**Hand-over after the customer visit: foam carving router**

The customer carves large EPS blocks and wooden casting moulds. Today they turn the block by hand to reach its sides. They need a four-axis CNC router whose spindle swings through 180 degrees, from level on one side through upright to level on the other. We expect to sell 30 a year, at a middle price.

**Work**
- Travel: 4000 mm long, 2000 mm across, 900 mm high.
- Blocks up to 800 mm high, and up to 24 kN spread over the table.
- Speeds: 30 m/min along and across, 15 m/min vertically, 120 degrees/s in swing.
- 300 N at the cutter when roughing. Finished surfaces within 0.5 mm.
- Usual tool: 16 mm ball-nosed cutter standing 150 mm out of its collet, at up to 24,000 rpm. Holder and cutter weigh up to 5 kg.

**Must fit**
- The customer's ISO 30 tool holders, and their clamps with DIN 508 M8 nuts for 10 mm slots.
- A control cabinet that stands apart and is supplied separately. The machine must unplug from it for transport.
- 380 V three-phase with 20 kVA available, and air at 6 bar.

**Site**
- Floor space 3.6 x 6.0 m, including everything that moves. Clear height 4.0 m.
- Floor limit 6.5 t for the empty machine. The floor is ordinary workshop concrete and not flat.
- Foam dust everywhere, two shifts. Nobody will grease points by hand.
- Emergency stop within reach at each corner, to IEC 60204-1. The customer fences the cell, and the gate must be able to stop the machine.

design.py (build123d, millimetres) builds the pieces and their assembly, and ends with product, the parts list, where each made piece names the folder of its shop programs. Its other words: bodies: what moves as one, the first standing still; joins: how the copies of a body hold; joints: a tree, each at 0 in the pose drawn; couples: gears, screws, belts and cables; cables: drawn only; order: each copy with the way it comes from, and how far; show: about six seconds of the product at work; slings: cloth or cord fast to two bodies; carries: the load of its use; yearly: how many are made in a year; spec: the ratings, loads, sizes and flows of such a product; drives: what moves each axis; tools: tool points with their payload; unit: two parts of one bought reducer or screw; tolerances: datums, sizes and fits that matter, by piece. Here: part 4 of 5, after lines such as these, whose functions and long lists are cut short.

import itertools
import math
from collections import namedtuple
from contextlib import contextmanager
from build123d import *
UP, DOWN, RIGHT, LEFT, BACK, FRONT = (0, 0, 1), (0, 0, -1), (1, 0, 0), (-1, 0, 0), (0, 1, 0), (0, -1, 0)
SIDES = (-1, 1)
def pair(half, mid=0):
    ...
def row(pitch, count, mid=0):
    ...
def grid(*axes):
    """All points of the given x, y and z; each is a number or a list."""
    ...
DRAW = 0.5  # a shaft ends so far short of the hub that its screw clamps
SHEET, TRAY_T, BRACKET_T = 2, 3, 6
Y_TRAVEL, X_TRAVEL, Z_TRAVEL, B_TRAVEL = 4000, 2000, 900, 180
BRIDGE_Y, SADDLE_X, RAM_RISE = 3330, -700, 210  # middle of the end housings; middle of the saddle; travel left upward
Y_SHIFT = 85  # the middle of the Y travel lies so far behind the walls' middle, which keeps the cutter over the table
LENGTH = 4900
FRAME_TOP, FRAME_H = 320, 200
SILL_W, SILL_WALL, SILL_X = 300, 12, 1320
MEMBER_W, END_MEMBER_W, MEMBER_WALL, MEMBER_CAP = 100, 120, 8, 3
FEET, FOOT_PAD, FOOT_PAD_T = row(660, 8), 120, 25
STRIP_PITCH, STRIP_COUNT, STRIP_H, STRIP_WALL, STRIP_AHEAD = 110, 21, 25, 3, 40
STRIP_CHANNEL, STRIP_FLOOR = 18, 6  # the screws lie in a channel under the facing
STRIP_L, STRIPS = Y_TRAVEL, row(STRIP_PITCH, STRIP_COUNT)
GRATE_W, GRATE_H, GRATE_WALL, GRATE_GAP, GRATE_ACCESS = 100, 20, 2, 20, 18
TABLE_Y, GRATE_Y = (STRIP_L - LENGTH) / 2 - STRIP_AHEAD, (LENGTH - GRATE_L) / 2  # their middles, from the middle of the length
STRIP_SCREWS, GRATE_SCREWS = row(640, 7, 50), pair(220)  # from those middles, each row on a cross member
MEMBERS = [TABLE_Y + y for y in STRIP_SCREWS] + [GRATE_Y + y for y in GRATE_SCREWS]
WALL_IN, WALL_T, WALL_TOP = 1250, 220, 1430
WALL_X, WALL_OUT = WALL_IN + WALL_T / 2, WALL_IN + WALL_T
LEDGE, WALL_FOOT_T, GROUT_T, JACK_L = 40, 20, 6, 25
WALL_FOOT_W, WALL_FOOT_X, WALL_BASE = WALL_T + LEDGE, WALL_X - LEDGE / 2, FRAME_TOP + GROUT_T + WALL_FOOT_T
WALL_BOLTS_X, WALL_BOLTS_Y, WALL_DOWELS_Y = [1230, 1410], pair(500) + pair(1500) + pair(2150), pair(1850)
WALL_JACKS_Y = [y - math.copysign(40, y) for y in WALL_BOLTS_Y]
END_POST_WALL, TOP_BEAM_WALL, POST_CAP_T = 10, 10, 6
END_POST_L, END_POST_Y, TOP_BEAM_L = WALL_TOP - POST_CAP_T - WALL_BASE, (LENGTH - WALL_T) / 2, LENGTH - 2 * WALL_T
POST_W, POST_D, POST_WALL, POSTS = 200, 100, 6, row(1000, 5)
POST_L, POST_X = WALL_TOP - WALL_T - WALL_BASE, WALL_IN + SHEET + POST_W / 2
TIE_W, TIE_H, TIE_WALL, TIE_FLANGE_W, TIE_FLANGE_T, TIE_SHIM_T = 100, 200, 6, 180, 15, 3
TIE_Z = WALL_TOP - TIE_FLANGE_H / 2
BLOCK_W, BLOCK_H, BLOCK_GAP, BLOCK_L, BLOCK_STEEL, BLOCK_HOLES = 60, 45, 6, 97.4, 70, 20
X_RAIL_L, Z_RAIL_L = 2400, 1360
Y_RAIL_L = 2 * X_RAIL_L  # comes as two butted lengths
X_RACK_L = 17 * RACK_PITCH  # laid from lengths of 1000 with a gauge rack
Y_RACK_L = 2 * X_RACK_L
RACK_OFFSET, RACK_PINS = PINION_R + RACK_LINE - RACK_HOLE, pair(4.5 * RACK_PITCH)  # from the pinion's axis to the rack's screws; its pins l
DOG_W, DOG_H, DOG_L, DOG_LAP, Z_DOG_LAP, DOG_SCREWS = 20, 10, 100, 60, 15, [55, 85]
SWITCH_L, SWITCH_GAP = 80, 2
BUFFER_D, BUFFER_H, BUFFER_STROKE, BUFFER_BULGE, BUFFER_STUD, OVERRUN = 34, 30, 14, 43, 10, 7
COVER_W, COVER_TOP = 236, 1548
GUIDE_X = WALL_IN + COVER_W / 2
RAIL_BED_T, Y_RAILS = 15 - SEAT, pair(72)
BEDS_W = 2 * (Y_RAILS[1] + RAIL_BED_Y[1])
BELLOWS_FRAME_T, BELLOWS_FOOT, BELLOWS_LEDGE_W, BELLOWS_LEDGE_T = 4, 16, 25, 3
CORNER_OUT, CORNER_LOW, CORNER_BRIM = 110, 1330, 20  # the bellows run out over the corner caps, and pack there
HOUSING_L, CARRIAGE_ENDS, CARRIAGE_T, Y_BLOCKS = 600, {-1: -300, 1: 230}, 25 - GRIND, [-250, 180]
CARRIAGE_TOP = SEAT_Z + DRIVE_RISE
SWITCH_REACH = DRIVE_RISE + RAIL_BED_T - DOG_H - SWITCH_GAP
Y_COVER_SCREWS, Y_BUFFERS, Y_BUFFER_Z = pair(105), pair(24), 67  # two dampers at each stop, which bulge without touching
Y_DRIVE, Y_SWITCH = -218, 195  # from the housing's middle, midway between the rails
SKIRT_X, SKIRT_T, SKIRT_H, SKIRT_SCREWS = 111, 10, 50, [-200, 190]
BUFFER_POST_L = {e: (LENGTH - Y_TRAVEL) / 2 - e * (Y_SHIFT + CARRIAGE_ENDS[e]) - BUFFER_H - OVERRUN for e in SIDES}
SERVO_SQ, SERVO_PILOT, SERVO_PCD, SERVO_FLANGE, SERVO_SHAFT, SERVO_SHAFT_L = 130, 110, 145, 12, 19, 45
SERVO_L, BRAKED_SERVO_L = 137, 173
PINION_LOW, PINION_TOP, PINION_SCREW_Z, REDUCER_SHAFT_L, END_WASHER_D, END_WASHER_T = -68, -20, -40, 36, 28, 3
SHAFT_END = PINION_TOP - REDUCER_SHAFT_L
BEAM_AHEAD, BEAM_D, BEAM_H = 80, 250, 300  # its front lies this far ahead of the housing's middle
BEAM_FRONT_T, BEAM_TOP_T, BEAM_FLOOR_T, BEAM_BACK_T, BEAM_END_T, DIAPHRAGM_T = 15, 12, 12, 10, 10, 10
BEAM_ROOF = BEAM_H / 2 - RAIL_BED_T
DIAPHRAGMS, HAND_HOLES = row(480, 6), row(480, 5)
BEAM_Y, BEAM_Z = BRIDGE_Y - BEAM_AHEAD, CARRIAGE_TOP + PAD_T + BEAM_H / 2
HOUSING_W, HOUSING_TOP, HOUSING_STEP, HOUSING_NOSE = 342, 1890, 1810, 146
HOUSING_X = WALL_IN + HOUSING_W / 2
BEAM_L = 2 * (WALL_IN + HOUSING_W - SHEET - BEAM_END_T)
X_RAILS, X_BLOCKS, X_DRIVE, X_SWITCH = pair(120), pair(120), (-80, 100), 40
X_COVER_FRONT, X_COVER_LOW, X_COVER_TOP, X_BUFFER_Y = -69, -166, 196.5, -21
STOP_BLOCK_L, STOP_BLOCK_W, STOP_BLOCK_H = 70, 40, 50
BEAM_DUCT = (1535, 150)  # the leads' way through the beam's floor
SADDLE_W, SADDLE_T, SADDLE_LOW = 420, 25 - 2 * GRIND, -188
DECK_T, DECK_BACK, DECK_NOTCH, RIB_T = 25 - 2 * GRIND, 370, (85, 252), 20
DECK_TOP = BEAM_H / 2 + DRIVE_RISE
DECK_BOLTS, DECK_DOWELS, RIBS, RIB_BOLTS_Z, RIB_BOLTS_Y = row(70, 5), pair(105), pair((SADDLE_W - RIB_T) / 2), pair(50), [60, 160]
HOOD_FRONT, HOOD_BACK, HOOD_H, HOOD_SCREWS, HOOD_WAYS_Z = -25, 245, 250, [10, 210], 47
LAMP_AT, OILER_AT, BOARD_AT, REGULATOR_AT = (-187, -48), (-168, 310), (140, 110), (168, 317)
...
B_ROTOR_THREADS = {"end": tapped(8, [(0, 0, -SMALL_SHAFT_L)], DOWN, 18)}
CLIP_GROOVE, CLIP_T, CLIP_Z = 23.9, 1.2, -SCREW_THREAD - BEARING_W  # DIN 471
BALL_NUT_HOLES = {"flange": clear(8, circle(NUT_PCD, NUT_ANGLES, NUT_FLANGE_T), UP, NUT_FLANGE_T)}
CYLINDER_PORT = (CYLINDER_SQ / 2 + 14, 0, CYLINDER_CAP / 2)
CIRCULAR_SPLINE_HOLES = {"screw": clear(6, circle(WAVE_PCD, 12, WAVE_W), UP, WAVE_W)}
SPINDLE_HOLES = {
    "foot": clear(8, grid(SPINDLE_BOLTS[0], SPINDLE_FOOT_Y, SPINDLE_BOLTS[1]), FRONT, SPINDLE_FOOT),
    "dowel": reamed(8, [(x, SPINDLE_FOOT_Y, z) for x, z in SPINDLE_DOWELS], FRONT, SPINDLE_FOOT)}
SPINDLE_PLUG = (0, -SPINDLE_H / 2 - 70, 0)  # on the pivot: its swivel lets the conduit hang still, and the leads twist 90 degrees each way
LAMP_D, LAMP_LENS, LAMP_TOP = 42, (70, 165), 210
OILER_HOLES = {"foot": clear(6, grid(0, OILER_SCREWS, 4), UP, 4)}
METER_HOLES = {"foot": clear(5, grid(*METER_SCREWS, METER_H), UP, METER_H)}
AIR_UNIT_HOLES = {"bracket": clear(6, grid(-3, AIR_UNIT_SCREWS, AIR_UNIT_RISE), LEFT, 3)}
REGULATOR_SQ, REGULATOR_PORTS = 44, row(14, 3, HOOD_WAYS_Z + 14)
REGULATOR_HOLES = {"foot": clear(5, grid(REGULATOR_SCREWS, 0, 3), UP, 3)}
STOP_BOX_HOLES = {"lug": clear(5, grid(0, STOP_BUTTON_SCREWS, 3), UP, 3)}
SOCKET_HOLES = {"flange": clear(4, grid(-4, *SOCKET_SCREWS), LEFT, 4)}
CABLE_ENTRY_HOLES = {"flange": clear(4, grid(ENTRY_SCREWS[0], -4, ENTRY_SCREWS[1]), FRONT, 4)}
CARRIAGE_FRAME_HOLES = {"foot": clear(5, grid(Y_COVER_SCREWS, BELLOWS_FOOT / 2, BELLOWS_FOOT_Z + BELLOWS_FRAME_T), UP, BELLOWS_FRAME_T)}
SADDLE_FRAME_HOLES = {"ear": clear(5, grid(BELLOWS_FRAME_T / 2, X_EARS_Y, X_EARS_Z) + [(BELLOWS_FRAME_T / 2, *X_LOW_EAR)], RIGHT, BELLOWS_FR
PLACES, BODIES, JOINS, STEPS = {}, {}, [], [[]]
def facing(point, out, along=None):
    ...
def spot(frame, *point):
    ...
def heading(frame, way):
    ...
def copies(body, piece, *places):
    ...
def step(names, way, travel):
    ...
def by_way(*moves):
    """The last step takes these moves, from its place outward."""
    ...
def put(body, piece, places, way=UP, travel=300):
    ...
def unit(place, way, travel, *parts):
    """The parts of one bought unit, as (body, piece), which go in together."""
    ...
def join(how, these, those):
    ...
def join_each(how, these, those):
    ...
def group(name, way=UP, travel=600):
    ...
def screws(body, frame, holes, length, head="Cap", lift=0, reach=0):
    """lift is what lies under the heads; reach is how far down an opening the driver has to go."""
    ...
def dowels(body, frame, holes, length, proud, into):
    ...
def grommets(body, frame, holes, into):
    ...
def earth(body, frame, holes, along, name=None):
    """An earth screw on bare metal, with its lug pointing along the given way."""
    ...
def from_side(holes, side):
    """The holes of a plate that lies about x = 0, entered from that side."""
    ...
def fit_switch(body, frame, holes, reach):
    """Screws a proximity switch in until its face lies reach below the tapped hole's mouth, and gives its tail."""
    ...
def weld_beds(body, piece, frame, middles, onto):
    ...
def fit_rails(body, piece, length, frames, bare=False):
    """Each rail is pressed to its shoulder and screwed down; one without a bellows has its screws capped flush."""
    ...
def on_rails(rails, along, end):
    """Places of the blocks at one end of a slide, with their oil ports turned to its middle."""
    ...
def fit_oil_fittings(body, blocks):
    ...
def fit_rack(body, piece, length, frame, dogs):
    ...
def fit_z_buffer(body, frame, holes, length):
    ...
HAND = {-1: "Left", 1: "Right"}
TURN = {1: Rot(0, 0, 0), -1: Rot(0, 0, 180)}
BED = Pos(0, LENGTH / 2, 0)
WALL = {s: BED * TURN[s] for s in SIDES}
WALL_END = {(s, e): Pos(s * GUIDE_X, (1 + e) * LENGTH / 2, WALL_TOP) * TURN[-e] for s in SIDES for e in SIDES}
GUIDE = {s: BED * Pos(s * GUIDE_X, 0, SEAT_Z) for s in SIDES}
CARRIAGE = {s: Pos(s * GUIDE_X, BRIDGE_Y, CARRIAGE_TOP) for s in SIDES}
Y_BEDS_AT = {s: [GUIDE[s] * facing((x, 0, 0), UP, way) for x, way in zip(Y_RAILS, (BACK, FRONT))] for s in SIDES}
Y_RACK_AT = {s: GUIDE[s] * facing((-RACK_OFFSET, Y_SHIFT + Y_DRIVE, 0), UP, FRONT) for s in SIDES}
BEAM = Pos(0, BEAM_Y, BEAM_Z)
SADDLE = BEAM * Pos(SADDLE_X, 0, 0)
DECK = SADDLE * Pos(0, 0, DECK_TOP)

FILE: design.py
RAM = Pos(SADDLE_X, BEAM_Y + RAM_Y, RAM_FOOT)
RAM_HEAD = RAM * Pos(0, SCREW_Y, RAM_TOP)
SCREW = RAM_HEAD * Pos(0, 0, BEARING_LIP)
YOKE, LIFT = (RAM * Pos(0, SCREW_Y, z - RAM_FOOT) for z in (YOKE_Z, LIFT_Z))
Z_SERVO = RAM_HEAD * Pos(0, 0, HEAD_PLATE_T + STOOL_H + STOOL_FLANGE_T) * Rot(0, 0, -90)
SWING = RAM * facing((0, -RAM_D / 2, PIVOT), FRONT, RIGHT)
B_SERVO = RAM * facing((0, ADAPTER_T - RAM_D / 2, PIVOT), BACK, UP)
HEAD = SWING * Rot(0, 0, -B_TRAVEL / 2)
SPINDLE = HEAD * Pos(0, 0, HUB_FACE + PLATE_T + SPINDLE_H / 2) * Rot(-90, 0, 0)
BOX = Pos(-WALL_OUT, BOX_Y, BOX_Z)
ENTRY = BOX * Pos(ENTRY_X, -BOX_L / 2, ENTRY_Z)
TOP_BEAM = {s: BED * Pos(s * WALL_X, 0, WALL_TOP - WALL_T / 2) for s in SIDES}
TIE = BED * Pos(0, END_POST_Y, TIE_Z)
STOP_STATIONS = {(s, e): BED * Pos(s * WALL_OUT, e * (LENGTH / 2 - STOP_BUTTON_IN), STOP_BUTTON_Z) for s in SIDES for e in SIDES}
SADDLE_METER = {s: DECK * Pos(x, SADDLE_METERS[1], 0) for s, x in zip(SIDES, SADDLE_METERS[0])}
BEAM_METER = {s: BEAM * facing((x, BEAM_D, BEAM_METERS[1]), BACK, RIGHT) for s, x in zip(SIDES, BEAM_METERS[0])}
Y_FELT, X_FELT = {s: CARRIAGE[s] * Pos(0, Y_DRIVE, -CARRIAGE_T) for s in SIDES}, DECK * Pos(*X_DRIVE, -DECK_T) * Rot(0, 0, -90)
BOARD = DECK * Pos(*BOARD_AT, STANDOFF_H)
# Each rack drive: the body it rides on, its motor plate, its motor, its axis, and the pinion's sense
DRIVES = {
    **{HAND[s]: ("bridge", CARRIAGE[s] * Pos(0, Y_DRIVE, 0), CARRIAGE[s] * Pos(0, Y_DRIVE, REDUCER_TOP) * TURN[s], "Y", 1) for s in SIDES},
    "Cross": ("saddle", DECK * Pos(*X_DRIVE, 0) * Rot(0, 0, 90), DECK * Pos(*X_DRIVE, REDUCER_TOP), "X", -1)}
Y_RANGE, X_RANGE = pair(Y_TRAVEL / 2 + OVERRUN, LENGTH / 2 + Y_SHIFT - BRIDGE_Y), pair(X_TRAVEL / 2 + OVERRUN, -SADDLE_X)  # from buffer to buffer
Z_RANGE = [RAM_RISE - Z_TRAVEL, RAM_RISE]
# Each drag chain: its radius, fixed run and moving run
Y_CHAIN = (CHAIN_R, CHAIN_SPARE + Y_RANGE[1] / 2, CHAIN_SPARE - Y_RANGE[0] / 2)
X_CHAIN = (CHAIN_R, CHAIN_SPARE - X_RANGE[0] / 2, CHAIN_SPARE + X_RANGE[1] / 2)
Z_CHAIN = (Z_CHAIN_R, RAM_FOOT + Z_CHAIN_ARCH - BEAM_Z - DECK_TOP - MAST_H, Z_CHAIN_ARCH - Z_CHAIN_END)
CHAINS = {"Y": Y_CHAIN, "X": X_CHAIN, "Z": Z_CHAIN}
Y_BEND = facing((Y_CHAIN_X, Y_CHAIN_FIXED - Y_CHAIN[1], Y_CHAIN_Z - CHAIN_R), LEFT, FRONT)
X_BEND = BEAM * facing((X_CHAIN_FIXED + X_CHAIN[1], X_CHAIN_Y, X_CHAIN_Z - CHAIN_R), FRONT, RIGHT)
Z_BEND = RAM * facing((0, Z_CHAIN_Y + Z_CHAIN_R, Z_CHAIN_ARCH), RIGHT, UP)
Y_BELLOWS_L = {e: LENGTH / 2 + CORNER_OUT - SHEET + e * (LENGTH / 2 - BRIDGE_Y - CARRIAGE_ENDS[e]) for e in SIDES}  # 322 and 222 with the dampers pressed right in
X_BELLOWS_L = {s: (BEAM_L - SADDLE_W) / 2 - s * SADDLE_X for s in SIDES}
RACKS, TAILS, TRAINS, EARTHS, PLEATED, BANDS = {}, {}, {}, {}, [], []


def build_bed():
    middle, under = FRAME_TOP - FRAME_H / 2, FRAME_TOP - FRAME_H
    sills = put("frame", "Sill", [WALL[s] * Pos(SILL_X, 0, middle) for s in SIDES])  # frames are MAG welded and stress-relieved before their seats are cut; covers are TIG welded
    join("weld", put("frame", "Cross member", [BED * Pos(0, y, middle) for y in MEMBERS]), sills)
    for e in SIDES:
        end = BED * Pos(0, e * (LENGTH + END_MEMBER_W) / 2, middle)
        member = join("weld", put("frame", "End member", end, (0, e, 0)), sills)
        for s in SIDES:
            join("weld", put("frame", "Member cap", end * TURN[s] * Pos(WALL_OUT - MEMBER_CAP, 0, 0), (s, 0, 0), 50), member)
    for s, sill in zip(SIDES, sills):
        feet = [WALL[s] * Pos(SILL_X, y, 0) for y in FEET]
        join("weld", put("frame", "Foot pad", [at * Pos(0, 0, under) for at in feet], DOWN, 60), [sill])
    for k, at in enumerate(WALL[s] * Pos(SILL_X, y, 0) for s in SIDES for y in FEET):
        with group(f"foot {k + 1}", DOWN, 80):
            put("frame", "Levelling foot", at)
            put("frame", "Foot nut", at * Pos(0, 0, under - FOOT_PAD_T) * Rot(180, 0, 0), UP, 100)
    return dict(zip(SIDES, sills))


def build_wall(s, sill):
    base = WALL[s] * Pos(WALL_FOOT_X, 0, WALL_BASE)
    with group(f"{HAND[s]} wall"):
        foot = put("frame", "Wall foot", base)
        posts = join("weld", put("frame", "Wall post", [WALL[s] * Pos(POST_X, y, WALL_BASE) for y in POSTS]), foot)
        beam = join("weld", put("frame", f"{HAND[s]} top beam", TOP_BEAM[s]), posts)
        for e, end in zip(SIDES, ("front", "rear")):
            at = BED * Pos(s * WALL_X, e * END_POST_Y, 0)
            post = join("weld", put("frame", f"{HAND[s]} {end} post", at * Pos(0, 0, WALL_BASE) * TURN[-e], (0, e, 0)), foot + beam)
            join("weld", put("frame", "Post cap", at * Pos(0, 0, WALL_TOP - POST_CAP_T / 2) * Rot(0, 90 - 90 * s, 0)), post)
        beds = [weld_beds("frame", "Rail bed", rail, pair(X_RAIL_L / 2), beam) for rail in Y_BEDS_AT[s]]
        weld_beds("frame", "Rack bed", Y_RACK_AT[s], pair(X_RACK_L / 2), beam)
        for x, bars in zip(pair((BEDS_W + BELLOWS_LEDGE_W) / 2), beds):
            join("weld", put("frame", "Bellows ledge", GUIDE[s] * Pos(x, 0, -RAIL_BED_T)), bars)  # stitch welds
        join("weld", put("frame", "Inner skin", WALL[s] * Pos(WALL_IN, 0, WALL_BASE), (-s, 0, 0)), posts)  # stitch welds
    # The jack screws bring all four rail seats into one plane, by level and laser; the grout keeps them so, and the dowels are reamed last.
    for x in WALL_BOLTS_X:
        put("frame", "Jack screw", [WALL[s] * Pos(x, y, FRAME_TOP + JACK_L) for y in WALL_JACKS_Y], UP, 40)
        screws("frame", WALL[s], WALL_FOOT_HOLES["bolt"]._replace(at=grid(x, WALL_BOLTS_Y, WALL_BASE)), 40)
    STEPS[-1].append({"put": join("glue", copies("frame", "Grout", base), [sill]), "in_place": "poured"})
    dowels("frame", base, WALL_FOOT_HOLES["dowel"], 40, 0, [sill])
    for turn in (0, 180):
        panel = WALL[s] * Pos(POST_X + POST_W / 2, 0, WALL_BASE + POST_L / 2) * Rot(turn, 0, 0) * Pos(0, PANEL_L / 2, 0)
        put("frame", "Outer panel", panel, (s, 0, 0))
        screws("frame", panel, OUTER_PANEL_HOLES["screw"], 12, "Button")


def build_tie():
    shims = [TIE * TURN[s] * Pos(WALL_IN, 0, 0) for s in SIDES]
    flanges = [shim * Pos(-TIE_SHIM_T, 0, 0) for shim in shims]
    put("frame", "Tie shim", shims)
    with group("tie"):
        beam = put("frame", "Tie beam", TIE)
        for flange in flanges:
            join("weld", put("frame", "Tie flange", flange, heading(flange, RIGHT), 60), beam)
    for flange in flanges:
        screws("frame", flange, TIE_FLANGE_HOLES["bolt"], 30)


def build_table():
    places = [BED * Pos(x, TABLE_Y, FRAME_TOP) for x in STRIPS]
    strips = put("frame", "Bed strip", places)
    screws("frame", BED * Pos(0, TABLE_Y, FRAME_TOP), clear(8, grid(STRIPS, STRIP_SCREWS, STRIP_FLOOR), UP, STRIP_FLOOR), 16, reach=STRIP_H)  # 12 N m gives 8 kN, and 115 MPa under the head
    join_each("glue", put("frame", "Strip facing", [at * Pos(0, 0, STRIP_H) for at in places]), strips)  # elastic polyurethane glue
    put("frame", "Grate bar", [BED * Pos(x, GRATE_Y, FRAME_TOP + GRATE_H / 2) for x in STRIPS])
    screws("frame", BED * Pos(0, GRATE_Y, FRAME_TOP), clear(8, grid(STRIPS, GRATE_SCREWS, GRATE_WALL), UP, GRATE_WALL), 16, reach=GRATE_H)


def build_y_guide(s):
    rails = [GUIDE[s] * facing((x, 0, 0), UP, BACK) for x in Y_RAILS]
    fit_rails("frame", "Y rail", Y_RAIL_L, rails)
    dogs = [GUIDE[s] * facing((0, Y_SHIFT + Y_SWITCH + e * (Y_TRAVEL / 2 - DOG_LAP), -RAIL_BED_T), UP, (0, e, 0)) for e in SIDES]
    RACKS[HAND[s]] = fit_rack("frame", "Y rack", Y_RACK_L, Y_RACK_AT[s], dogs)
    for e, y in zip(SIDES, Y_BLOCKS):
        blocks = on_rails(rails, BRIDGE_Y - LENGTH / 2 + y, e)
        put("bridge", "Runner block", blocks, BACK, LENGTH - BRIDGE_Y + 400)
        fit_oil_fittings("bridge", blocks)
    with group(f"{HAND[s]} carriage"):
        carriage = put("bridge", "Carriage", CARRIAGE[s])
        put("bridge", "Pinion oiler", Y_FELT[s], DOWN, 60)
        screws("bridge", CARRIAGE[s], CARRIAGE_HOLES["felt"], 25)
        put("bridge", "Carriage skirt", [CARRIAGE[s] * Pos(x, 0, -CARRIAGE_T) for x in pair(SKIRT_X)], DOWN, 60)
        screws("bridge", CARRIAGE[s], CARRIAGE_HOLES["skirt"], 35)
    screws("bridge", CARRIAGE[s], CARRIAGE_HOLES["block"], 25)
    TAILS[HAND[s]] = fit_switch("bridge", CARRIAGE[s], CARRIAGE_HOLES["switch"], SWITCH_REACH)
    for e, name in zip(SIDES, ("Front", "Rear")):
        end = WALL_END[s, e]
        posts = [end * facing((x, 0, Y_BUFFER_Z), BACK) for x in Y_BUFFERS]
        put("frame", "Stop plate", end, (0, e, 0))
        screws("frame", end, STOP_PLATE_HOLES["bolt"], 30)
        put("frame", f"{name} buffer post", posts)
        screws("frame", end, STOP_PLATE_HOLES["post"], 30)
        put("frame", "Buffer", [post * Pos(0, 0, BUFFER_POST_L[e]) for post in posts], (0, -e, 0), 60)
    return carriage


def build_beam(carriages):
    pads = [BEAM * Pos(x, 0, -BEAM_H / 2) for x in BEAM_BOLTS[0]]
    seat = BEAM * Pos(0, X_DRIVE[1], BEAM_H / 2)
    rack, rails = seat * Pos(X_DRIVE[0], -RACK_OFFSET, 0), [BEAM * facing((0, 0, z), FRONT, RIGHT) for z in X_RAILS]
    with group("beam"):
        front = put("bridge", "Beam front", BEAM)
        floor = join("weld", put("bridge", "Beam floor", BEAM * Pos(0, 0, -BEAM_H / 2), BACK), front)
        top = join("weld", put("bridge", "Beam top", BEAM * Pos(0, 0, BEAM_ROOF), BACK), front)
        join("weld", put("bridge", "Diaphragm", [BEAM * Pos(x, 0, 0) for x in DIAPHRAGMS], BACK), front + floor + top)
        back = join("weld", put("bridge", "Beam back", BEAM * Pos(0, BEAM_D, 0), BACK), floor + top)
        for s in SIDES:
            join("weld", put("bridge", "Beam end", BEAM * Pos(s * (BEAM_L + BEAM_END_T) / 2, 0, 0), (s, 0, 0)), front + floor + top + back)
        join("weld", put("bridge", "Beam pad", pads, DOWN), floor)
        weld_beds("bridge", "Rack bed", rack, [0], top)
        for rail in rails:  # each rail rests on its shoulder
            weld_beds("bridge", "Rail bed", rail, [0], front)
        fit_rails("bridge", "X rail", X_RAIL_L, rails)
        for e, x in reversed(list(zip(SIDES, X_BLOCKS))):
            blocks = on_rails(rails, SADDLE_X + x, e)
            put("saddle", "Runner block", blocks)
            by_way((-X_RAIL_L / 2 - BLOCK_L - SADDLE_X - x, 0, 0), (0, -150, 0))
            fit_oil_fittings("saddle", blocks)
        dogs = [seat * Pos(X_SWITCH + s * (X_TRAVEL / 2 - DOG_LAP), 0, -RAIL_BED_T) * TURN[s] for s in SIDES]
        RACKS["Cross"] = fit_rack("bridge", "X rack", X_RACK_L, rack, dogs)
        for s in SIDES:
            stop = BEAM * Pos(s * X_STOP, RAIL_BED_T, 0)
            put("bridge", "Stop block", stop, FRONT, 100)
            screws("bridge", stop, STOP_BLOCK_HOLES["bolt"], 50)
            put("bridge", "Buffer", stop * facing((-s * STOP_BLOCK_W / 2, X_BUFFER_Y - RAIL_BED_T, 0), (-s, 0, 0)), (-s, 0, 0), 60)
    # The beam floats on its bolts while it is squared and run from end to end; then pads and carriages are reamed together.
    screws("bridge", BEAM * Pos(0, 0, -BEAM_H / 2), BEAM_FLOOR_HOLES["bolt"], 55, reach=BEAM_H)
    for pad in pads:
        dowels("bridge", pad, BEAM_PAD_HOLES["dowel"], 40, 0, carriages[pad.position.X > 0])


CHEEK = {s: SADDLE * Pos(s * CHEEK_X, CHEEK_Y, 0) for s in SIDES}


def build_saddle():
    at = SADDLE * Pos(0, -BLOCK_H, 0)
    with group("saddle", FRONT):
        plate = put("saddle", "Saddle plate", at)
        for key in ("deck dowel", "cheek dowel"):
            dowels("saddle", at, SADDLE_PLATE_HOLES[key], 24, 10, plate)
        put("saddle", "Deck", DECK)
        screws("saddle", DECK, DECK_HOLES["plate"], 30)
        put("saddle", "Saddle rib", [SADDLE * Pos(x, 0, 0) for x in RIBS], BACK, 450)
        screws("saddle", at, SADDLE_PLATE_HOLES["rib"], 40)
        screws("saddle", DECK, DECK_HOLES["rib"], 25)
    screws("saddle", at, SADDLE_PLATE_HOLES["block"], 25)
    put("saddle", "Left cheek", CHEEK[-1], FRONT)
    screws("saddle", CHEEK[-1], LEFT_CHEEK_HOLES["saddle"], 150)
    put("saddle", "Pinion oiler", X_FELT, BACK)
    screws("saddle", DECK, DECK_HOLES["felt"], 25)
    TAILS["Cross"] = fit_switch("saddle", DECK, DECK_HOLES["switch"], SWITCH_REACH)
    build_rack_drive("Cross")
    guard = SADDLE * Pos(0, BEAM_D, 0)
    put("saddle", "Pinion guard", guard, BACK)
    screws("saddle", guard, PINION_GUARD_HOLES["screw"], 12, "Button")


def weld_ram():
    front = put("ram", "Ram front", RAM * Pos(0, -RAM_D / 2, 0))
    sides = join("weld", [put("ram", f"{HAND[s]} ram side", RAM, BACK)[0] for s in SIDES], front)
    join("weld", put("ram", "Ram rib", [RAM * Pos(0, 0, z) for z in RAM_RIBS], BACK), front + sides)
    join("weld", put("ram", "Ram sole", RAM, BACK), front + sides)
    back = join("weld", put("ram", "Ram back", RAM * Pos(0, RAM_D / 2, 0), BACK), sides)
    return join("weld", put("ram", "Ram cap", RAM * Pos(0, 0, RAM_TOP)), front + sides + back)


def build_stool():
    flange = RAM_HEAD * Pos(0, 0, HEAD_PLATE_T + STOOL_H)
    with group("motor stool"):
        head = put("ram", "Head plate", RAM_HEAD)
        dowels("ram", RAM_HEAD, HEAD_PLATE_HOLES["stool dowel"], 16, 8, head)
        for at in (RAM_HEAD * Pos(x, 0, HEAD_PLATE_T) * TURN[s] for s, x in zip(SIDES, STOOL_WALLS)):
            dowels("ram", at, STOOL_WALL_HOLES["top dowel"], 16, 8, put("ram", "Stool wall", at))
        screws("ram", RAM_HEAD, HEAD_PLATE_HOLES["stool"], 30)
        put("ram", "Stool flange", flange)
        screws("ram", flange, STOOL_FLANGE_HOLES["wall"], 20)
    screws("ram", RAM_HEAD, HEAD_PLATE_HOLES["ram"], 35)

def build_ram():
    with group("ram", FRONT):
        top = weld_ram()
        rails = [RAM * facing((s * RAM_W / 2, Z_RAIL_Y, Z_RAIL_L / 2), (s, 0, 0), UP) for s in SIDES]
        fit_rails("ram", "Z rail", Z_RAIL_L, rails, bare=True)
        for e, z in reversed(list(zip(SIDES, Z_BLOCKS))):
            blocks = on_rails(rails, BEAM_Z + z - RAM_FOOT - Z_RAIL_L / 2, e)
            put("saddle", "Runner block", blocks, DOWN, 650)
            fit_oil_fittings("saddle", blocks)
        build_stool()
        cap = RAM_HEAD * Pos(0, 0, CARTRIDGE_H)
        put("ram", "Bearing housing", RAM_HEAD)
        unit(SCREW, UP, 300, ("ram", "Fixed bearing outer"), ("screw", "Fixed bearing inner"))
        put("ram", "Bearing cap", cap)
        screws("ram", cap, BEARING_CAP_HOLES["bolt"], 40, reach=STOOL_H)
        with group("Z screw", DOWN, RAM_L + 400):
            screw = copies("screw", "Ball screw", SCREW)
            step(screw + copies("saddle", "Ball nut", YOKE * Pos(0, 0, YOKE_T)), UP, 100)
            put("saddle", "Yoke", YOKE, DOWN, 400)
            screws("saddle", YOKE * Pos(0, 0, YOKE_T), BALL_NUT_HOLES["flange"], 25)
            fit_z_buffer("saddle", YOKE, YOKE_HOLES["post"], 50)
            floating = unit(SCREW * Pos(0, 0, CLIP_Z), DOWN, 60, ("ram", "Floating bearing outer"), ("screw", "Floating bearing inner"))
            join("press", floating[1:], screw)
            join("snap", put("screw", "Circlip", SCREW * Pos(0, 0, CLIP_Z - CLIP_T), DOWN, 30), screw)
        put("screw", "Bearing sleeve", SCREW * Pos(0, 0, 2 * BEARING_W))
        put("screw", "Shaft locknut", SCREW * Pos(0, 0, 2 * BEARING_W + SLEEVE_L))
        for x in CYLINDERS:
            step(copies("saddle", "Cylinder barrel", YOKE * Pos(x, 0, YOKE_T) * Rot(0, 0, 90)) + copies("ram", "Cylinder rod", LIFT * Pos(x, 0, 0)), UP, RAM_L)
        screws("saddle", YOKE, YOKE_HOLES["cylinder"], 50)
        with group("lift bracket"):
            put("ram", "Lift bracket", LIFT)
            fit_z_buffer("ram", LIFT, LIFT_BRACKET_HOLES["post"], 45)
        by_way((0, 0, 2 - LIFT_DROP), (0, 200, 0))
        screws("ram", LIFT, LIFT_BRACKET_HOLES["bolt"], 70)
        put("ram", "Rod nut", [LIFT * facing((x, 0, LIFT_BRACKET_HOLES["rod"].sink - LIFT_T), DOWN) for x in CYLINDERS], DOWN, 60)
        coupling = join("clamp", put("screw", "Coupling", SCREW * Pos(0, 0, COUPLING_Z)), screw)
        join("clamp", coupling, unit(Z_SERVO, UP, 400, ("ram", "Z servo case"), ("screw", "Z servo rotor"))[1:])
        screws("ram", Z_SERVO, SERVO_HOLES, 25)
    # The ram is hung on the left cheek. The right one is screwed to its blocks first, and only then to the saddle, from the front.
    screws("saddle", CHEEK[-1], LEFT_CHEEK_HOLES["block"], 25)
    put("saddle", "Right cheek", CHEEK[1])
    by_way((5, 0, 0), (0, -300, 0))
    screws("saddle", CHEEK[1], RIGHT_CHEEK_HOLES["block"], 25)
    screws("saddle", CHEEK[1], RIGHT_CHEEK_HOLES["saddle"], 150)
    # The nut lines up the screw: the yoke is tightened with the nut at the lower bearing, the head plate with the nut at the upper, and then dowelled.
    screws("saddle", YOKE, YOKE_HOLES["cheek"], 50)
    dowels("ram", RAM_HEAD, HEAD_PLATE_HOLES["ram dowel"], 30, 0, top)
    TAILS["Z"] = fit_switch("saddle", CHEEK[1], RIGHT_CHEEK_HOLES["switch"], (YOKE_L - LIFT_L) / 2 - SWITCH_GAP)


def build_head():
    hub, seal, spline, cup = HEAD * Pos(0, 0, CUP_Z), SWING * Pos(0, 0, ROLLER_Z + ROLLER_W), SWING * Pos(0, 0, WAVE_Z), HEAD * Pos(0, 0, WAVE_Z)
    with group("swing unit", FRONT):
        base = put("ram", "Swing base", SWING)
        switch = SWING * facing((*B_SWITCH_AT, HUB_FACE - SWING_STOP_H - SWITCH_GAP), DOWN)
        put("ram", "Proximity switch", switch, BACK, 100)
        put("ram", "Switch nut", SWING * Pos(*B_SWITCH_AT, BASE_T), FRONT, 60)
        TAILS["B"] = spot(switch, 0, 0, SWITCH_L)
        put("ram", "Circular spline", spline, FRONT, 80)
        screws("ram", spline, CIRCULAR_SPLINE_HOLES["screw"], 25)
        with group("swing output", FRONT, 150):  # the flexspline is still round, and slips into the circular spline
            put("ram", "Swing housing", SWING * Pos(0, 0, BASE_T))
            step(copies("ram", "Roller bearing outer", SWING * Pos(0, 0, ROLLER_Z)) + copies("head", "Roller bearing inner", HEAD * Pos(0, 0, ROLLER_Z)), FRONT, 60)
            output = put("head", "Swing hub", hub, FRONT, 80)
            screws("head", hub, SWING_HUB_HOLES["bearing"], 16)
            holder = put("ram", "Seal ring", seal, FRONT, 60)
            screws("ram", seal, SEAL_RING_HOLES["screw"], 35)
            join("press", put("ram", "Lip seal", seal * Pos(0, 0, SEAL_FLOOR), FRONT, 60), holder)
            put("head", "Flexspline", cup, BACK, 100)
            # The hub's spigot alone centres the cup: the pins give by what the two hole circles differ. Slots in line with the load, they bear 325 N m reversing and shear at 1300.
            join("press", put("head", "Spring pin", [hub * Rot(0, 0, angle) * Pos(WAVE_BOSS_PCD / 2, 0, 0) for angle in CUP_PINS], BACK, 30), output)
            washer = hub * Pos(0, 0, -WAVE_BOSS_T)
            put("head", "Cup washer", washer, BACK, 100)
            screws("head", washer, CUP_WASHER_HOLES["screw"], 20, reach=CUP_Z)  # and 510 N m by friction, against 530 at peak and 1000 on a stop
        screws("ram", SWING, SWING_BASE_HOLES["drum"], 20)  # packed with grease; its flanges and through screws get liquid sealant
        put("ram", "Swing stop", [SWING * stop * Pos(0, 0, BASE_T) for stop in SWING_STOPS], FRONT, 100)
        screws("ram", SWING, SWING_BASE_HOLES["stop"], 20)
        with group("swing motor", BACK, 100):  # goes in last, turned slowly with its brake lifted
            put("ram", "Motor adapter", SWING)
            unit(B_SERVO, BACK, 100, ("ram", "B servo case"), ("B rotor", "B servo rotor"))
            screws("ram", B_SERVO, SMALL_SERVO_HOLES, 16)
            put("B rotor", "Wave generator", spline * Rot(0, 0, 90), FRONT, 60)
            put("B rotor", "Shaft washer", spline * Pos(0, 0, WAVE_W), FRONT, 30)
            screws("B rotor", B_SERVO, B_ROTOR_THREADS["end"], 16, lift=DRAW + END_WASHER_T)  # with thread locker; the key carries the torque
        screws("ram", SWING, MOTOR_ADAPTER_HOLES["base"], 16)
    screws("ram", SWING, SWING_BASE_HOLES["bolt"], 25)
    dowels("ram", SWING, SWING_BASE_HOLES["dowel"], 24, 0, base)
    hatch = RAM * Pos(0, RAM_FACE, 0)
    put("ram", "Ram hatch", hatch, DOWN)
    screws("ram", hatch, RAM_HATCH_HOLES["screw"], 12, "Button")
    by_way((0, 25, 0), (0, 0, -300))
    dowels("head", hub, SWING_HUB_HOLES["plate dowel"], 24, 12, output)  # 800 N m in shear, and 490 by the screws' friction
    at = HEAD * Pos(0, 0, HUB_FACE)
    put("head", "Spindle plate", at, FRONT, 100)
    screws("head", at, SPINDLE_PLATE_HOLES["hub"], 20)
    put("head", "Swing stop", at * SWING_LUG * Rot(180, 0, 0), LEFT, 60)
    screws("head", at, SPINDLE_PLATE_HOLES["stop"], 25)
    with group("dowelled spindle", FRONT, 100):
        drawbar, _, body, *_ = unit(SPINDLE, FRONT, 100, ("spindle", "Spindle drawbar"), ("spindle", "Spindle shaft"), *[("head", f"Spindle {part}") for part in ("body", "nose", "cowl", "terminal box")])
        dowels("head", SPINDLE, SPINDLE_HOLES["dowel"], 24, 0, [body])
    screws("head", SPINDLE, SPINDLE_HOLES["foot"], 30)
    mouth = SPINDLE * Pos(0, 0, COLLET_END)
    with group("tool", LEFT, 100):
        holder = join("clamp", put("spindle", "Tool holder", SPINDLE), [drawbar])  # the drawbar's springs pull the taper home
        collet = join("clamp", put("spindle", "Collet", mouth, LEFT, 60), holder)  # the nut wedges it into the cone
        put("spindle", "Collet nut", mouth, LEFT, 60)
        join("clamp", collet, put("spindle", "Cutter", mouth, LEFT, 60))


def build_rack_drive(name):
    body, plate, servo = DRIVES[name][:3]
    with group(f"{name} drive"):
        put(body, "Motor plate", plate)
        _, carrier, sun = unit(plate, UP, 150, (body, "Reducer case"), (f"{name} pinion", "Reducer carrier"), (f"{name} rotor", "Reducer sun"))
        screws(body, plate, MOTOR_PLATE_HOLES["reducer"], 16)
        case, rotor = unit(servo, UP, 100, (body, "Servo case"), (f"{name} rotor", "Servo rotor"))
        join("clamp", [sun], [rotor])
        screws(body, servo, SERVO_HOLES, 25)
        pinion, = put(f"{name} pinion", "Pinion", plate, DOWN, 60)
        put(f"{name} pinion", "Shaft washer", plate * Pos(0, 0, SHAFT_END - DRAW - END_WASHER_T), DOWN, 30)
        screws(f"{name} pinion", plate, CARRIER_THREADS["end"], 16, lift=DRAW + END_WASHER_T)  # with thread locker; the key carries the torque
        put(f"{name} pinion", "Set screw", plate * facing((KEY_TOP + 8, 0, PINION_SCREW_Z), RIGHT), heading(plate, RIGHT), 30)
    put(body, "Washer", [plate * Pos(*point) for point in MOTOR_PLATE_SLOTS.at], UP, 30)
    screws(body, plate, MOTOR_PLATE_SLOTS, 30, lift=1.6)
    TRAINS[name] = {"case": case, "rotor": rotor, "sun": sun, "carrier": carrier, "pinion": pinion}


def weld_mast(at):
    with group("mast"):
        mast = put("saddle", "Chain mast", at)
        join("weld", put("saddle", "Mast gusset", [at * Pos(x, 0, 0) for x in pair(MAST_W / 2 - BRACKET_T)], BACK, 100), mast)


def build_services():
    y_tray, x_tray = Pos(-WALL_OUT, Y_TRAY_MID, Y_TRAY_Z), BEAM * Pos(X_TRAY_MID, BEAM_D, X_TRAY_Z)
    arm = Pos(-WALL_IN - COVER_W, BRIDGE_Y + Y_CHAIN_END - CHAIN_GRIP, Y_CHAIN_Z + CHAIN_H / 2)
    mast, plate = DECK * Pos(0, MAST_Y, 0), RAM * Pos(0, -RAM_FACE, Z_CHAIN_END)
    for axis, bend, ends in (
            ("Y", Y_BEND, (("frame", "Y tray", y_tray, Y_TRAY_HOLES, "wall"), ("bridge", "Chain arm", arm, CHAIN_ARM_HOLES, "carriage"))),
            ("X", X_BEND, (("bridge", "X tray", x_tray, X_TRAY_HOLES, "beam"), ("saddle", None, DECK, DECK_HOLES, None))),
            ("Z", Z_BEND, (("saddle", "Chain mast", mast, CHAIN_MAST_HOLES, "deck"), ("ram", "Chain plate", plate, CHAIN_PLATE_HOLES, "ram")))):
        for body, piece, at, holes, fixing in ends:
            if piece:
                weld_mast(at) if at is mast else put(body, piece, at, holes[fixing].out, 900)
                screws(body, at, holes[fixing], 16)
        radius, *runs = CHAINS[axis]
        for s, run, (body, piece, at, holes, _) in zip(SIDES, runs, ends):
            put(body, "Chain end", bend * facing((CHAIN_GRIP - run, s * (radius + CHAIN_H / 2), 0), (0, s, 0), RIGHT), heading(bend, (0, -s, 0)), 60)
            screws(body, at, holes["chain"], 12 if piece else 30)
        BANDS.append((ends[0][0], ends[1][0], bend, radius, *runs))
    earth("frame", TOP_BEAM[-1], LEFT_TOP_BEAM_HOLES["earth"], FRONT)
    earth("bridge", BEAM * Pos(0, BEAM_D, 0), BEAM_BACK_HOLES["earth"], LEFT)
    earth("saddle", DECK, DECK_HOLES["earth"], BACK)
    earth("ram", RAM_HEAD, HEAD_PLATE_HOLES["earth"], LEFT)
    for at, holes in ((TOP_BEAM[-1], LEFT_TOP_BEAM_HOLES["clip"]), (TOP_BEAM[1], RIGHT_TOP_BEAM_HOLES["clip"]), (TIE, TIE_BEAM_HOLES["clip"])):
        put("frame", "Cable clip", [at * facing(point, holes.out, DOWN) for point in holes.at], holes.out, 30)
        screws("frame", at, holes, 12, "Button", SHEET)
    holder, gland = RAM * Pos(CONDUIT_AT[0], -RAM_FACE, CONDUIT_AT[1]), RAM * facing((CONDUIT_AT[0], GLAND_Y, CONDUIT_AT[1]), FRONT)
    with group("gland", FRONT):
        put("ram", "Gland bracket", holder)
        put("ram", "Conduit gland", gland, FRONT, 50)
        put("ram", "Gland nut", gland * Pos(0, 0, -TRAY_T) * Rot(180, 0, 0), BACK, 100)
    screws("ram", holder, GLAND_BRACKET_HOLES["ram"], 12)
    for body, at in [(body, meters[s]) for body, meters in (("saddle", SADDLE_METER), ("bridge", BEAM_METER)) for s in SIDES]:
        put(body, "Metering block", at, heading(at, UP), 50)
        screws(body, at, METER_HOLES["foot"], 35, reach=HOOD_H)
    with group("bulkhead"):
        grommets("saddle", DECK, BULKHEAD_HOLES["way"], put("saddle", "Bulkhead", DECK))
    screws("saddle", DECK, BULKHEAD_HOLES["deck"], 12, "Button")
    regulator = DECK * Pos(*REGULATOR_AT, 0)
    put("saddle", "Balance regulator", regulator)
    screws("saddle", regulator, REGULATOR_HOLES["foot"], 12)
    with group("connector box", LEFT):
        box = put("frame", "Connector box", BOX)
        lids = join("weld", put("frame", "Box lid", [BOX * Pos(0, 0, z) for z in pair((BOX_H - SHEET) / 2)], RIGHT), box)
        join("press", put("frame", "Clinch nut", [BOX * facing(point, RIGHT) for point in CONNECTOR_BOX_HOLES["door"].at], RIGHT, 20), box)
        join("weld", put("frame", "Box back", BOX, RIGHT), box + lids)
        for key in ("stop", "air"):
            grommets("frame", BOX, CONNECTOR_BOX_HOLES[key], box)
        for name, socket in zip(SOCKET_KEYS, (BOX * Pos(-BOX_D, SOCKET_Y, z) for z in SOCKETS)):
            put("frame", f"{name} socket", socket, LEFT, 60)
            screws("frame", socket, SOCKET_HOLES["flange"], 12)
        put("frame", "Cable entry", ENTRY, FRONT, 60)
        screws("frame", ENTRY, CABLE_ENTRY_HOLES["flange"], 12)
        for key, y in (("socket", SOCKET_Y), ("entry", 30 - BOX_L / 2)):
            holes = CONNECTOR_BOX_HOLES[key]
            put("frame", "Socket nut", [BOX * facing(point, holes.out) for point in holes.at])
            by_way(Vector(holes.out) * 30, (0, DOOR_Y - y, 0), (-2 * BOX_D, 0, 0))
        earth("frame", BOX, BOX_BACK_HOLES["earth"], BACK, "box")
    screws("frame", BOX, BOX_BACK_HOLES["wall"], 12)
    air, door = BOX * Pos(-BOX_BACK_T, AIR_UNIT_Y, AIR_UNIT_Z), BOX * Pos(-BOX_D - DOOR_SEAL_T * 2 / 3, 0, 0)
    join("glue", put("frame", "Door seal", BOX * Pos(-BOX_D, 0, 0), LEFT, 30), box)
    put("frame", "Box door", door, LEFT, 60)
    screws("frame", door, BOX_DOOR_HOLES["screw"], 12, "Button")
    put("frame", "Air unit", air, LEFT)
    screws("frame", air, AIR_UNIT_HOLES["bracket"], 10)
    for (s, _), at in STOP_STATIONS.items():
        stop = at * facing((0, 0, 0), (s, 0, 0), BACK)
        unit(stop, (s, 0, 0), 300, ("frame", "Stop box"), ("frame", "Stop button"))
        screws("frame", stop, STOP_BOX_HOLES["lug"], 12, "Button")
    oiler = DECK * Pos(*OILER_AT, 0)
    put("saddle", "Oiler", oiler)
    screws("saddle", oiler, OILER_HOLES["foot"], 16)
    put("saddle", "Standoff", [DECK * Pos(*point) for point in DECK_HOLES["board"].at], UP, 30)
    put("saddle", "Sensor board", BOARD)
    screws("saddle", BOARD, SENSOR_BOARD_HOLES["screw"], 6)
    unit(DECK * Pos(*LAMP_AT, 0), UP, 100, ("saddle", "Lamp base"), ("saddle", "Lamp lens"))


def cover_beam(s):
    near, far = SADDLE_X + s * SADDLE_W / 2, s * BEAM_L / 2
    moving, fixed = BEAM * Pos(near + s * BELLOWS_FRAME_T / 2, 0, 0), BEAM * Pos(far - s * BELLOWS_FRAME_T / 2, 0, 0)
    cloth = copies("saddle", f"{HAND[s]} bellows", BEAM * Pos(min(near, far), 0, 0))
    step(cloth + join("glue", copies("saddle", "Saddle frame", moving) + copies("bridge", "Beam frame", fixed), cloth), UP, 600)
    by_way((0, -BLOCK_H, 0), (0, 0, 600))
    screws("saddle", moving, from_side(SADDLE_FRAME_HOLES["ear"], s), 12, "Button")
    PLEATED.append([*cloth, "saddle", "bridge"])


def cover_wall(s, e, name):
    end, moving = WALL_END[s, e], Pos(s * GUIDE_X, BRIDGE_Y + CARRIAGE_ENDS[e], WALL_TOP) * TURN[-e]
    cloth = copies("bridge", f"{name} bellows", moving)
    step(cloth + join("glue", copies("bridge", "Carriage frame", moving) + copies("frame", "Corner frame", end * Pos(0, SHEET - CORNER_OUT, 0)), cloth), UP, 600)
    screws("bridge", moving, CARRIAGE_FRAME_HOLES["foot"], 12, "Button")
    with group(f"{name} {HAND[s]} corner", (0, e, 0)):
        cap = put("frame", "Corner cap", end)
        for side in SIDES:
            join("weld", put("frame", "Corner cheek", end * Pos(side * (COVER_W - SHEET) / 2, 0, 0), heading(end, (side, 0, 0)), 50), cap)
    for side in SIDES:
        screws("frame", end, STOP_PLATE_HOLES[f"side {side}"], 12, "Button", SHEET)
    screws("frame", end, CORNER_CAP_HOLES["bellows"], 6, "Button")
    PLEATED.append([*cloth, "bridge", "frame"])


def build_covers():
    for s in SIDES:
        cover_beam(s)
        for e, name in zip(SIDES, ("Front", "Rear")):
            cover_wall(s, e, name)
        build_rack_drive(HAND[s])
        at = Pos(s * HOUSING_X, BRIDGE_Y, CARRIAGE_TOP)
        cheek = at * Pos(s * (HOUSING_W - SHEET) / 2, 0, 0)
        with group(f"{HAND[s]} housing"):
            housing = put("bridge", f"{HAND[s]} housing", at)
            join("weld", put("bridge", "Housing cheek", cheek, (s, 0, 0), 50), housing)
            join("weld", put("bridge", "Nose cheek", at * Pos(-s * (HOUSING_W - SHEET) / 2, 0, 0), (-s, 0, 0), 50), housing)
        for key, length in (("screw", 12), ("bellows", 16)):
            screws("bridge", cheek, from_side(HOUSING_CHEEK_HOLES[key], s), length, "Button")


def close_up():
    with group("hood", UP, 1500):
        hood = put("saddle", "Hood", DECK)
        hood = hood + join("weld", put("saddle", "Hood back", DECK * Pos(0, HOOD_BACK, 0), BACK, 50), hood)
        for s in SIDES:
            join("weld", put("saddle", "Hood cheek", DECK * Pos(s * (SADDLE_W + SHEET) / 2, 0, 0), (s, 0, 0), 50), hood)
    by_way((0, 0, HOOD_H + 40), (2 * SADDLE_W, 0, 0))
    for s in SIDES:
        screws("saddle", DECK, DECK_HOLES[f"hood {s}"], 12, "Button", SHEET)
    for s in SIDES:
        put("ram", "Cover pillar", [RAM * facing(point, (s, 0, 0)) for point in grid(s * RAM_FLANK, *RAM_COVER_SCREWS)], (s, 0, 0), 15)
    with group("ram cover"):
        cover = put("ram", "Ram cover", RAM)
        join("weld", put("ram", "Cover lid", RAM * Pos(0, 0, RAM_COVER_TOP), UP, 50), cover)
    by_way((0, -GLAND_L, 0), (0, 0, 60), (0, -600, 0))
    for s in SIDES:
        screws("ram", RAM, RAM_COVER_HOLES[s], 10, "Button")


for side, sill_copy in build_bed().items():
    build_wall(side, sill_copy)
build_tie()

build_table()
build_beam([build_y_guide(side) for side in SIDES])
build_saddle()
build_ram()
build_head()
build_services()
build_covers()
close_up()


# ---------------------------------------------------------------- leads
def via(body, frame, *points):
    return [(body, spot(frame, *point), None) for point in points]


def lead(diameter, finish, corners):
    """A lead along (body, point, radius) corners, each rounded to four diameters unless it has a radius of its own."""
    points = [Vector(c[1]) for c in corners]
    runs = [b - a for a, b in zip(points, points[1:])]
    through = [(corners[0][0], points[0], runs[0])]
    for k, (a, b) in enumerate(zip(runs, runs[1:]), 1):
        room = min(a.length / (2 if k > 1 else 1), b.length / (2 if k < len(runs) - 1 else 1))
        reach = corners[k][2] or min(room, max(4 * diameter * math.tan(math.radians(a.get_angle(b)) / 2), 3 * diameter))
        through += [(corners[k][0], points[k] - a.normalized() * reach, a), (corners[k][0], points[k] + b.normalized() * reach, b)]
    through.append((corners[-1][0], points[-1], runs[-1]))
    through = [through[0], *[b for a, b in zip(through, through[1:]) if (b[1] - a[1]).length > 0.5]]
    return {"d": diameter, "finish": finish, "through": [[body, list(point), list(way.normalized())] for body, point, way in through]}


def round_bend(body, bend, radius, across, layer):
    r = radius + layer
    return [(body, spot(bend, r, s * r, across), r) for s in SIDES]


def chain_bands():
    """The two side bands of each drag chain bend with the leads between its end links."""
    return [lead(CHAIN_SIDE, "black plastic", via(fixed, bend, (CHAIN_PITCH - fixed_run, -radius - v, u)) + round_bend(moving, bend, radius, u, v) + via(moving, bend, (CHAIN_PITCH - moving_run, radius + v, u)))
            for fixed, moving, bend, radius, fixed_run, moving_run in BANDS for u, v in grid(pair((CHAIN_W - CHAIN_SIDE) / 2), row(CHAIN_SIDE, CHAIN_H // CHAIN_SIDE))]


INSERT_X, X_CHAIN_LOW, OVER_BELLOWS = 18 - BOX_D, X_CHAIN_Z - 2 * CHAIN_R, COVER_TOP + 60 - BEAM_Z


def to_bridge(lane):
    """From its socket through the cable entry and the Y chain."""
    _, socket, u, v = lane
    start = via("frame", BOX, *grid([INSERT_X, INSERT_X + 60], SOCKET_Y + 0.8 * u, SOCKETS[socket] + v))
    entry = via("frame", ENTRY, *grid(u * ENTRY_SPREAD[0], [55, -65], -v * ENTRY_SPREAD[1]), (u, -220, -v))
    return start + entry + round_bend("bridge", Y_BEND, CHAIN_R, -u, v)


def up_the_housing(lane):
    *_, u, v = lane
    return to_bridge(lane) + via("bridge", BEAM, *grid(Y_CHAIN_X + u, X_CHAIN_Y - v, [Y_CHAIN_Z + v - BEAM_Z, OVER_BELLOWS - u]))


def through_x_chain(u, v):
    along = via("bridge", BEAM, (-WALL_IN, X_CHAIN_Y - v, OVER_BELLOWS - u), (X_TRAY_MID - X_TRAY_L / 2 - 60, X_CHAIN_Y + u, X_CHAIN_LOW - v))
    return along + round_bend("saddle", X_BEND, CHAIN_R, -u, v) + via("saddle", SADDLE, (v, X_CHAIN_Y + u, X_CHAIN_Z + v))


def to_saddle(lane):
    return up_the_housing(lane) + through_x_chain(lane.u, lane.v)


def over_the_arch(u, v):
    return via("saddle", DECK, (u, MAST_Y - CHAIN_H / 2 + v, MAST_H - 70)) + round_bend("ram", Z_BEND, Z_CHAIN_R, u, v)


def to_ram(lane):
    return to_saddle(lane) + via("saddle", DECK, (lane.v, X_CHAIN_Y + lane.u, 90)) + over_the_arch(lane.u, lane.v)


def down_the_ram(u, v, z):
    return via("ram", RAM, (u, Z_CHAIN_Y - v, Z_CHAIN_END - 12), (u, -30 - v, RAM_TOP + 30), (u, -30 - v, z))


def plug(body, servo, square, length, which):
    x, y, z = servo_plugs(square, length)[which]
    return via(body, servo, (x + 44, y, z), (x, y, z))


UNDER_BEAM = -BEAM_H / 2 - 42


def to_carriage(s, lane):
    """To below the beam's end: the right side's leads go through the beam."""
    *_, u, v = lane
    corners = to_bridge(lane) + via("bridge", BEAM, (Y_CHAIN_X + u, BEAM_D + 20, Y_CHAIN_Z + v - BEAM_Z), (Y_CHAIN_X + u, BEAM_D + 20, UNDER_BEAM))
    if s > 0:
        corners += via("bridge", BEAM, *[(side * BEAM_DUCT[0], BEAM_DUCT[1] + u, z) for side, z in ((-1, UNDER_BEAM), (-1, 0), (1, 0), (1, UNDER_BEAM))])
    return corners


def terminal(k):
    """Into the mouth of a terminal block: 0 to 2 along the board's front edge, 3 to 5 along its rear."""
    x, edge = TERMINALS[k % 3], 1 if k > 2 else -1
    return via("saddle", BOARD, (x, edge * (BOARD_W / 2 + 38), 6), (x, edge * (BOARD_W / 2 - 4), 6))


def servo_leads(which, use):
    lanes, leads = {name: LOOM[f"{name} {use}"] for name in SERVO_LANES}, []
    for s in SIDES:
        corners = to_carriage(s, lanes[HAND[s]])
        x, mouth = corners[-1][1].X, plug("bridge", DRIVES[HAND[s]][2], SERVO_SQ, SERVO_L, which)[1]
        leads.append(corners + via("bridge", Pos(x, mouth[1].Y, 0), (0, 0, BEAM_Z + UNDER_BEAM), (0, 0, mouth[1].Z)) + [mouth])
    lane, end = lanes["Cross"], plug("saddle", DRIVES["Cross"][2], SERVO_SQ, SERVO_L, which)
    rise = via("saddle", DECK, (lane.v, X_CHAIN_Y + lane.u, 80 + 15 * which), (end[0][1].X - SADDLE_X, X_DRIVE[1], 80 + 15 * which))
    leads.append(to_saddle(lane) + rise + end)
    lane, end = lanes["Z"], plug("ram", Z_SERVO, SERVO_SQ, BRAKED_SERVO_L, which)
    _, y, z = end[0][1] - RAM.position
    loop = via("ram", RAM, (lane.u, Z_CHAIN_Y - lane.v, Z_CHAIN_END - 55), (-100 - 12 * which, y, Z_CHAIN_END - 55), (-100 - 12 * which, y, z))
    leads.append(to_ram(lane) + loop + end)
    lane = lanes["B"]
    leads.append(to_ram(lane) + down_the_ram(lane.u, lane.v, RAM_RIBS[0] - 40) + plug("ram", B_SERVO, SMALL_SQ, SMALL_L, which))
    return [lead(*lane.kind, corners) for corners in leads]


def along_conduit(u=0, v=0):
    """The free loop from the gland to the spindle's plug, u and v off its middle."""
    stations = [("ram", spot(RAM, CONDUIT_AT[0], GLAND_Y - GLAND_L, CONDUIT_AT[1]), FRONT), ("ram", spot(RAM, -55, -325, 560), (-0.35, -0.5, -0.8)),
                ("ram", spot(RAM, -80, -455, 380), (0, -0.5, -0.85)), ("ram", spot(RAM, -30, -530, 220), (0.35, 0, -0.95)), ("head", spot(SPINDLE, *SPINDLE_PLUG), BACK)]
    return [[body, list(point + Vector(RIGHT) * u + Vector(way).cross(Vector(RIGHT)) * v), list(way)] for body, point, way in stations]


def spindle_leads():
    leads = []
    for use, off in (("power", (0, -7)), ("signal", (-6, 6)), ("air", (6, 6))):
        lane, x, z = LOOM[f"spindle {use}"], CONDUIT_AT[0] + off[0], CONDUIT_AT[1] + off[1]
        corners = to_ram(lane) + down_the_ram(lane.u, lane.v, RAM_RIBS[1] - 40) + via("ram", RAM, (x, -20, z), (x, RAM_COVER_FRONT + 10, z))
        leads.append(lead(*lane.kind, from_air_unit(corners, AIR_OUTLETS[0]) if lane.kind is AIR else corners))
        leads[-1]["through"] += along_conduit(*off)
    return leads + [{"d": CONDUIT_D, "finish": "black plastic", "through": along_conduit()}]


def from_air_unit(corners, z):
    return via("frame", BOX, *grid(-40, [AIR_UNIT_Y - 25, 60], AIR_UNIT_Z + z)) + corners[2:]


def earth_leads():
    from_socket = lambda y: via("frame", BOX, *grid([INSERT_X, -20], SOCKET_Y + y, SOCKETS[0]))
    saddle, ram = LOOM["saddle earth"], LOOM["ram earth"]
    ways = {
        "frame": from_socket(36) + via("frame", BOX, (-30, FRAME_EARTH[0] - LUG_L - 25, FRAME_EARTH[1] - 25 - BOX_Z)),
        "box": from_socket(-36),
        "bridge": up_the_housing(LOOM["bridge earth"]),
        "saddle": to_saddle(saddle) + via("saddle", DECK, (0, X_CHAIN_Y + saddle.u, 25)),
        "ram": to_ram(ram) + via("ram", RAM, (ram.u, Z_CHAIN_Y, Z_CHAIN_END - 20))}
    return [lead(*EARTH, way + via(way[-1][0], EARTHS[name], *grid([LUG_L + 25, LUG_L], 0, LUG_BARREL / 2))) for name, way in ways.items()]


def small_leads():
    above = lambda body, name: [(body, TAILS[name] + Vector(0, 0, 40), None), (body, TAILS[name], None)]
    port, inside = RAM_Y + SCREW_Y + CYLINDER_PORT[0], HOOD_FRONT + 35
    regulator = lambda x, z: via("saddle", DECK, (REGULATOR_AT[0], REGULATOR_AT[1] - REGULATOR_SQ / 2, z), (REGULATOR_AT[0], HOOD_BACK + 20, z), (x, HOOD_BACK + 20, z))
    *outlets, inlet = REGULATOR_PORTS
    board, air = LOOM["board"], LOOM["balance air"]
    balance = to_saddle(air) + via("saddle", DECK, *grid([air.v, 60], X_CHAIN_Y + air.u, inlet)) + regulator(60, inlet)[::-1]
    z_tail = TAILS["Z"] - DECK.position
    return [
        lead(*SIGNAL, to_saddle(board) + via("saddle", DECK, (board.v, X_CHAIN_Y + board.u, 35), (30, HOOD_BACK - 30, 35)) + terminal(3)),
        lead(*SWITCH, up_the_housing(LOOM["Left switch"]) + above("bridge", "Left")),
        lead(*SWITCH, to_carriage(1, LOOM["Right switch"]) + via("bridge", Pos(BEAM_DUCT[0], TAILS["Right"].Y, 0), (0, 0, BEAM_Z + UNDER_BEAM), (0, 0, TAILS["Right"].Z + 40)) + above("bridge", "Right")),
        lead(*SWITCH, terminal(0)[::-1] + above("saddle", "Cross")),
        lead(*SWITCH, via("saddle", DECK, (LAMP_AT[0], LAMP_AT[1] + LAMP_D / 2, HOOD_WAYS_Z), (LAMP_AT[0], inside - 15, HOOD_WAYS_Z), (60, inside - 15, 30)) + terminal(1)),
        lead(*SWITCH, via("saddle", DECK, z_tail, z_tail + (20, 0, 0), (z_tail.X + 20, z_tail.Y, HOOD_WAYS_Z), (-LAMP_AT[0], HOOD_FRONT - 30, HOOD_WAYS_Z), (-LAMP_AT[0], HOOD_FRONT + 20, HOOD_WAYS_Z)) + terminal(2)),
        lead(*SWITCH, terminal(4)[::-1] + via("saddle", DECK, (LANES[7], HOOD_BACK - 30, 120), (LANES[7], MAST_Y - CHAIN_H / 2 + LAYER, 120)) + over_the_arch(LANES[7], LAYER)
             + down_the_ram(LANES[7], LAYER, RAM_RIBS[0] - 40) + [("ram", TAILS["B"] + Vector(0, y, 0), None) for y in (30, 0)]),
        lead(*SWITCH, via("saddle", DECK, (OILER_AT[0] + 38, OILER_AT[1] - 30, 135), (-40, OILER_AT[1] - 30, 135), (-30, HOOD_BACK - 25, 125)) + terminal(5)),
        lead(*AIR, from_air_unit(balance, AIR_OUTLETS[1])),
        *[lead(*AIR, regulator(x, z) + via("saddle", DECK, (x, inside, AIR_WAYS_Z), *grid(cylinder, [inside, port], AIR_WAYS_Z))) for x, z, cylinder in zip((8, 20), outlets, CYLINDERS)],
        lead(*SWITCH, via("frame", BOX, *grid(AIR_SWITCH_X, [AIR_UNIT_Y - 25, SOCKET_Y + 34], AIR_UNIT_Z), *grid([INSERT_X + 30, INSERT_X], SOCKET_Y + 34, SOCKETS[2])))]


def stop_leads():
    """Both channels run in series through the four stop buttons: along the left wall, behind the tie beam and along the right wall."""
    rise = STOP_LEAD_Z - STOP_BUTTON_Z
    along_wall = lambda s, e: via("frame", STOP_STATIONS[s, e], (s * 12, -e * STOP_BOX_W / 2, 0), (s * 12, -e * 62, 0), (s * CLIP_R, -e * 62, rise))
    round_post = lambda s: (via("frame", STOP_STATIONS[s, 1], (s * 12, STOP_BOX_W / 2, 0), (s * 12, STOP_BUTTON_IN + 8, 0), (-s * WALL_T, STOP_BUTTON_IN + 8, rise))
                            + via("frame", TIE, (s * (TIE_CLIPS[-1] + 60), TIE_W / 2 + CLIP_R, STOP_LEAD_Z - TIE_Z)))
    into_box = lambda e: via("frame", BOX, (-CLIP_R, -300 if e < 0 else AIR_UNIT_Y + 160, STOP_LEAD_Z - BOX_Z), *grid(STOP_WAY[0], [e * (BOX_L / 2 + 22), SOCKET_Y + e * 18], STOP_WAY[1]),
                             *grid([INSERT_X + 40, INSERT_X], SOCKET_Y + e * 18, SOCKETS[2] - LAYER))
    ways = [along_wall(-1, e) + into_box(e) for e in SIDES] + [round_post(-1) + round_post(1)[::-1], along_wall(1, 1) + along_wall(1, -1)[::-1]]
    return [lead(*STOP_LOOP, way) for way in ways]


def meter_port(body, meter, end):
    return via(body, meter, *grid([end * (METER_L / 2 + 20), end * METER_L / 2], 0, METER_PORT_Z))


def meter_outlet(body, meter, k, rise):
    return via(body, meter, *grid(METER_OUTLETS[k], 0, [METER_TOP, METER_TOP + rise]))


def felt_inlet(body, felt):
    return via(body, felt, *grid(0, [FELT_BODY[1] + 25, FELT_BODY[1]], -FELT_INLET))
